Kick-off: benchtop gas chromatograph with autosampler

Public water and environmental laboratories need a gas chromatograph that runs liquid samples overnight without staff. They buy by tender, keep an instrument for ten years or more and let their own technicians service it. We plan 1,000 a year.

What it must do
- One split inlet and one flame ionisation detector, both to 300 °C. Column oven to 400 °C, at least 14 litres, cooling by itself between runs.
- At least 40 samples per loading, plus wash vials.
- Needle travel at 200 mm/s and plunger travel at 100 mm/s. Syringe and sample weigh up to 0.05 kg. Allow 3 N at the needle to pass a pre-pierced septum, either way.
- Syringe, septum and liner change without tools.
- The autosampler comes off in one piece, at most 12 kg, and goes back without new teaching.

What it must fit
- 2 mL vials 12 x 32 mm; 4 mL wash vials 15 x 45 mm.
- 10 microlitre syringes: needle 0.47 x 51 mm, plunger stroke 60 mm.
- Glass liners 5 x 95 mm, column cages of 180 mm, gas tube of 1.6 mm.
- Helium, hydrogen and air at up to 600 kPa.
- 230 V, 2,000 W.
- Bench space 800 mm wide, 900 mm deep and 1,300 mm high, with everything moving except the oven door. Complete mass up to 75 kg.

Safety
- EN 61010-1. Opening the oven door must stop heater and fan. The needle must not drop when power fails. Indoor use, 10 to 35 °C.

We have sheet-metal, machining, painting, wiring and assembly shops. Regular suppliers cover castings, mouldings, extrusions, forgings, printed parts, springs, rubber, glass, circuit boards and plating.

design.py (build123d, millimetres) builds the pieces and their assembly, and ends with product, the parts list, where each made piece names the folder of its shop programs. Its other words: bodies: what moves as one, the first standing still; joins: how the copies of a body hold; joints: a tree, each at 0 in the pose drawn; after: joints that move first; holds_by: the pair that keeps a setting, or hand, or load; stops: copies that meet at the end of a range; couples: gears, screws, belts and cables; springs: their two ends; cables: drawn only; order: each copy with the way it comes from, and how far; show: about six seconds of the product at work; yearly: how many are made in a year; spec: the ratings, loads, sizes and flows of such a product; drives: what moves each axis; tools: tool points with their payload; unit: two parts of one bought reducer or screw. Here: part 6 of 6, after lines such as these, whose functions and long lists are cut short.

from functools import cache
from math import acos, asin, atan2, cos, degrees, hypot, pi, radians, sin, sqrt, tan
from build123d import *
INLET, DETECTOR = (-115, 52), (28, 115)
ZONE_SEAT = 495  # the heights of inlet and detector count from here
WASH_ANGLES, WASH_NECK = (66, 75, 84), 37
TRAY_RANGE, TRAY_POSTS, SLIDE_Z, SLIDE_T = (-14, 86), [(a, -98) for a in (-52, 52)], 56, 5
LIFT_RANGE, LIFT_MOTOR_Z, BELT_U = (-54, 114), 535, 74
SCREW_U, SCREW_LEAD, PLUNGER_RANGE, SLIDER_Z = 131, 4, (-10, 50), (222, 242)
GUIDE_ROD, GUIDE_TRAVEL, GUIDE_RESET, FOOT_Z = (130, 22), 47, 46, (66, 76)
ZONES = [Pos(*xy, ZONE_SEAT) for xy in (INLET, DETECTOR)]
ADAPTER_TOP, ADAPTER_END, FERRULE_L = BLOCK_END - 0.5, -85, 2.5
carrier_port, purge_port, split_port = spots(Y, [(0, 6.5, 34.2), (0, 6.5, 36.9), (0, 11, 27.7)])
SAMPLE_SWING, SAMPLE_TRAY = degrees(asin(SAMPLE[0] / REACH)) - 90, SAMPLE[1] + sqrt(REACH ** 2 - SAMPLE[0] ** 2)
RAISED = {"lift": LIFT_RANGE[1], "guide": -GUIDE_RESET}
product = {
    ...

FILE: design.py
    "show": [
        {"move": {"lift": LIFT_RANGE[1] - GUIDE_RESET, "plunger": PLUNGER_RANGE[0]}, "seconds": 0.4},
        {"move": RAISED, "seconds": 0.3},
        {"move": {"swing": WASH_ANGLES[1]}, "seconds": 0.6},
        {"move": {"lift": 88}, "seconds": 0.2}, {"move": {"lift": 46, "guide": -4}, "seconds": 0.25},
        {"move": {"plunger": 30}, "seconds": 0.25}, {"move": {"plunger": PLUNGER_RANGE[0]}, "seconds": 0.2},
        {"move": RAISED, "seconds": 0.35},
        {"move": {"swing": SAMPLE_SWING, "tray": TRAY_RANGE[1]}, "seconds": 1}, {"move": {"tray": SAMPLE_TRAY}, "seconds": 0.5},
        {"move": {"lift": 78, "guide": -13}, "seconds": 0.3}, {"move": {"plunger": PLUNGER_RANGE[1]}, "seconds": 0.4},
        {"move": RAISED, "seconds": 0.3},
        {"move": {"swing": 0, "tray": 0}, "seconds": 0.7},
        {"move": {"lift": LIFT_RANGE[0] + GUIDE_RESET}, "seconds": 0.4}, {"move": {"lift": LIFT_RANGE[0], "guide": 0}, "seconds": 0.2}, {"move": {"plunger": PLUNGER_RANGE[0]}, "seconds": 0.2},
        {"move": {"lift": 0, "plunger": 0, "fan": 720, "flaps": 90}, "seconds": 0.6},
    ],
    "spec": {"size": [None, None, 1166], "grams": 59000,
             "volts": 230, "watts": 2000, "hot": {"Oven heater-1": 400, "Cartridge heater-1": 300, "Cartridge heater-2": 300},
             "flows": [{"of": "helium", "in": list((ZONES[0] * carrier_port * Pos(0, 0, -0.5)).position), "out": [*INLET, ZONE_SEAT + ADAPTER_END - 9], "bore": 0.4},
                       {"of": "hydrogen", "in": [DETECTOR[0], DETECTOR[1] + 9.5, ZONE_SEAT + 3], "out": [*DETECTOR, ZONE_SEAT + 52], "bore": 0.4}]},
}
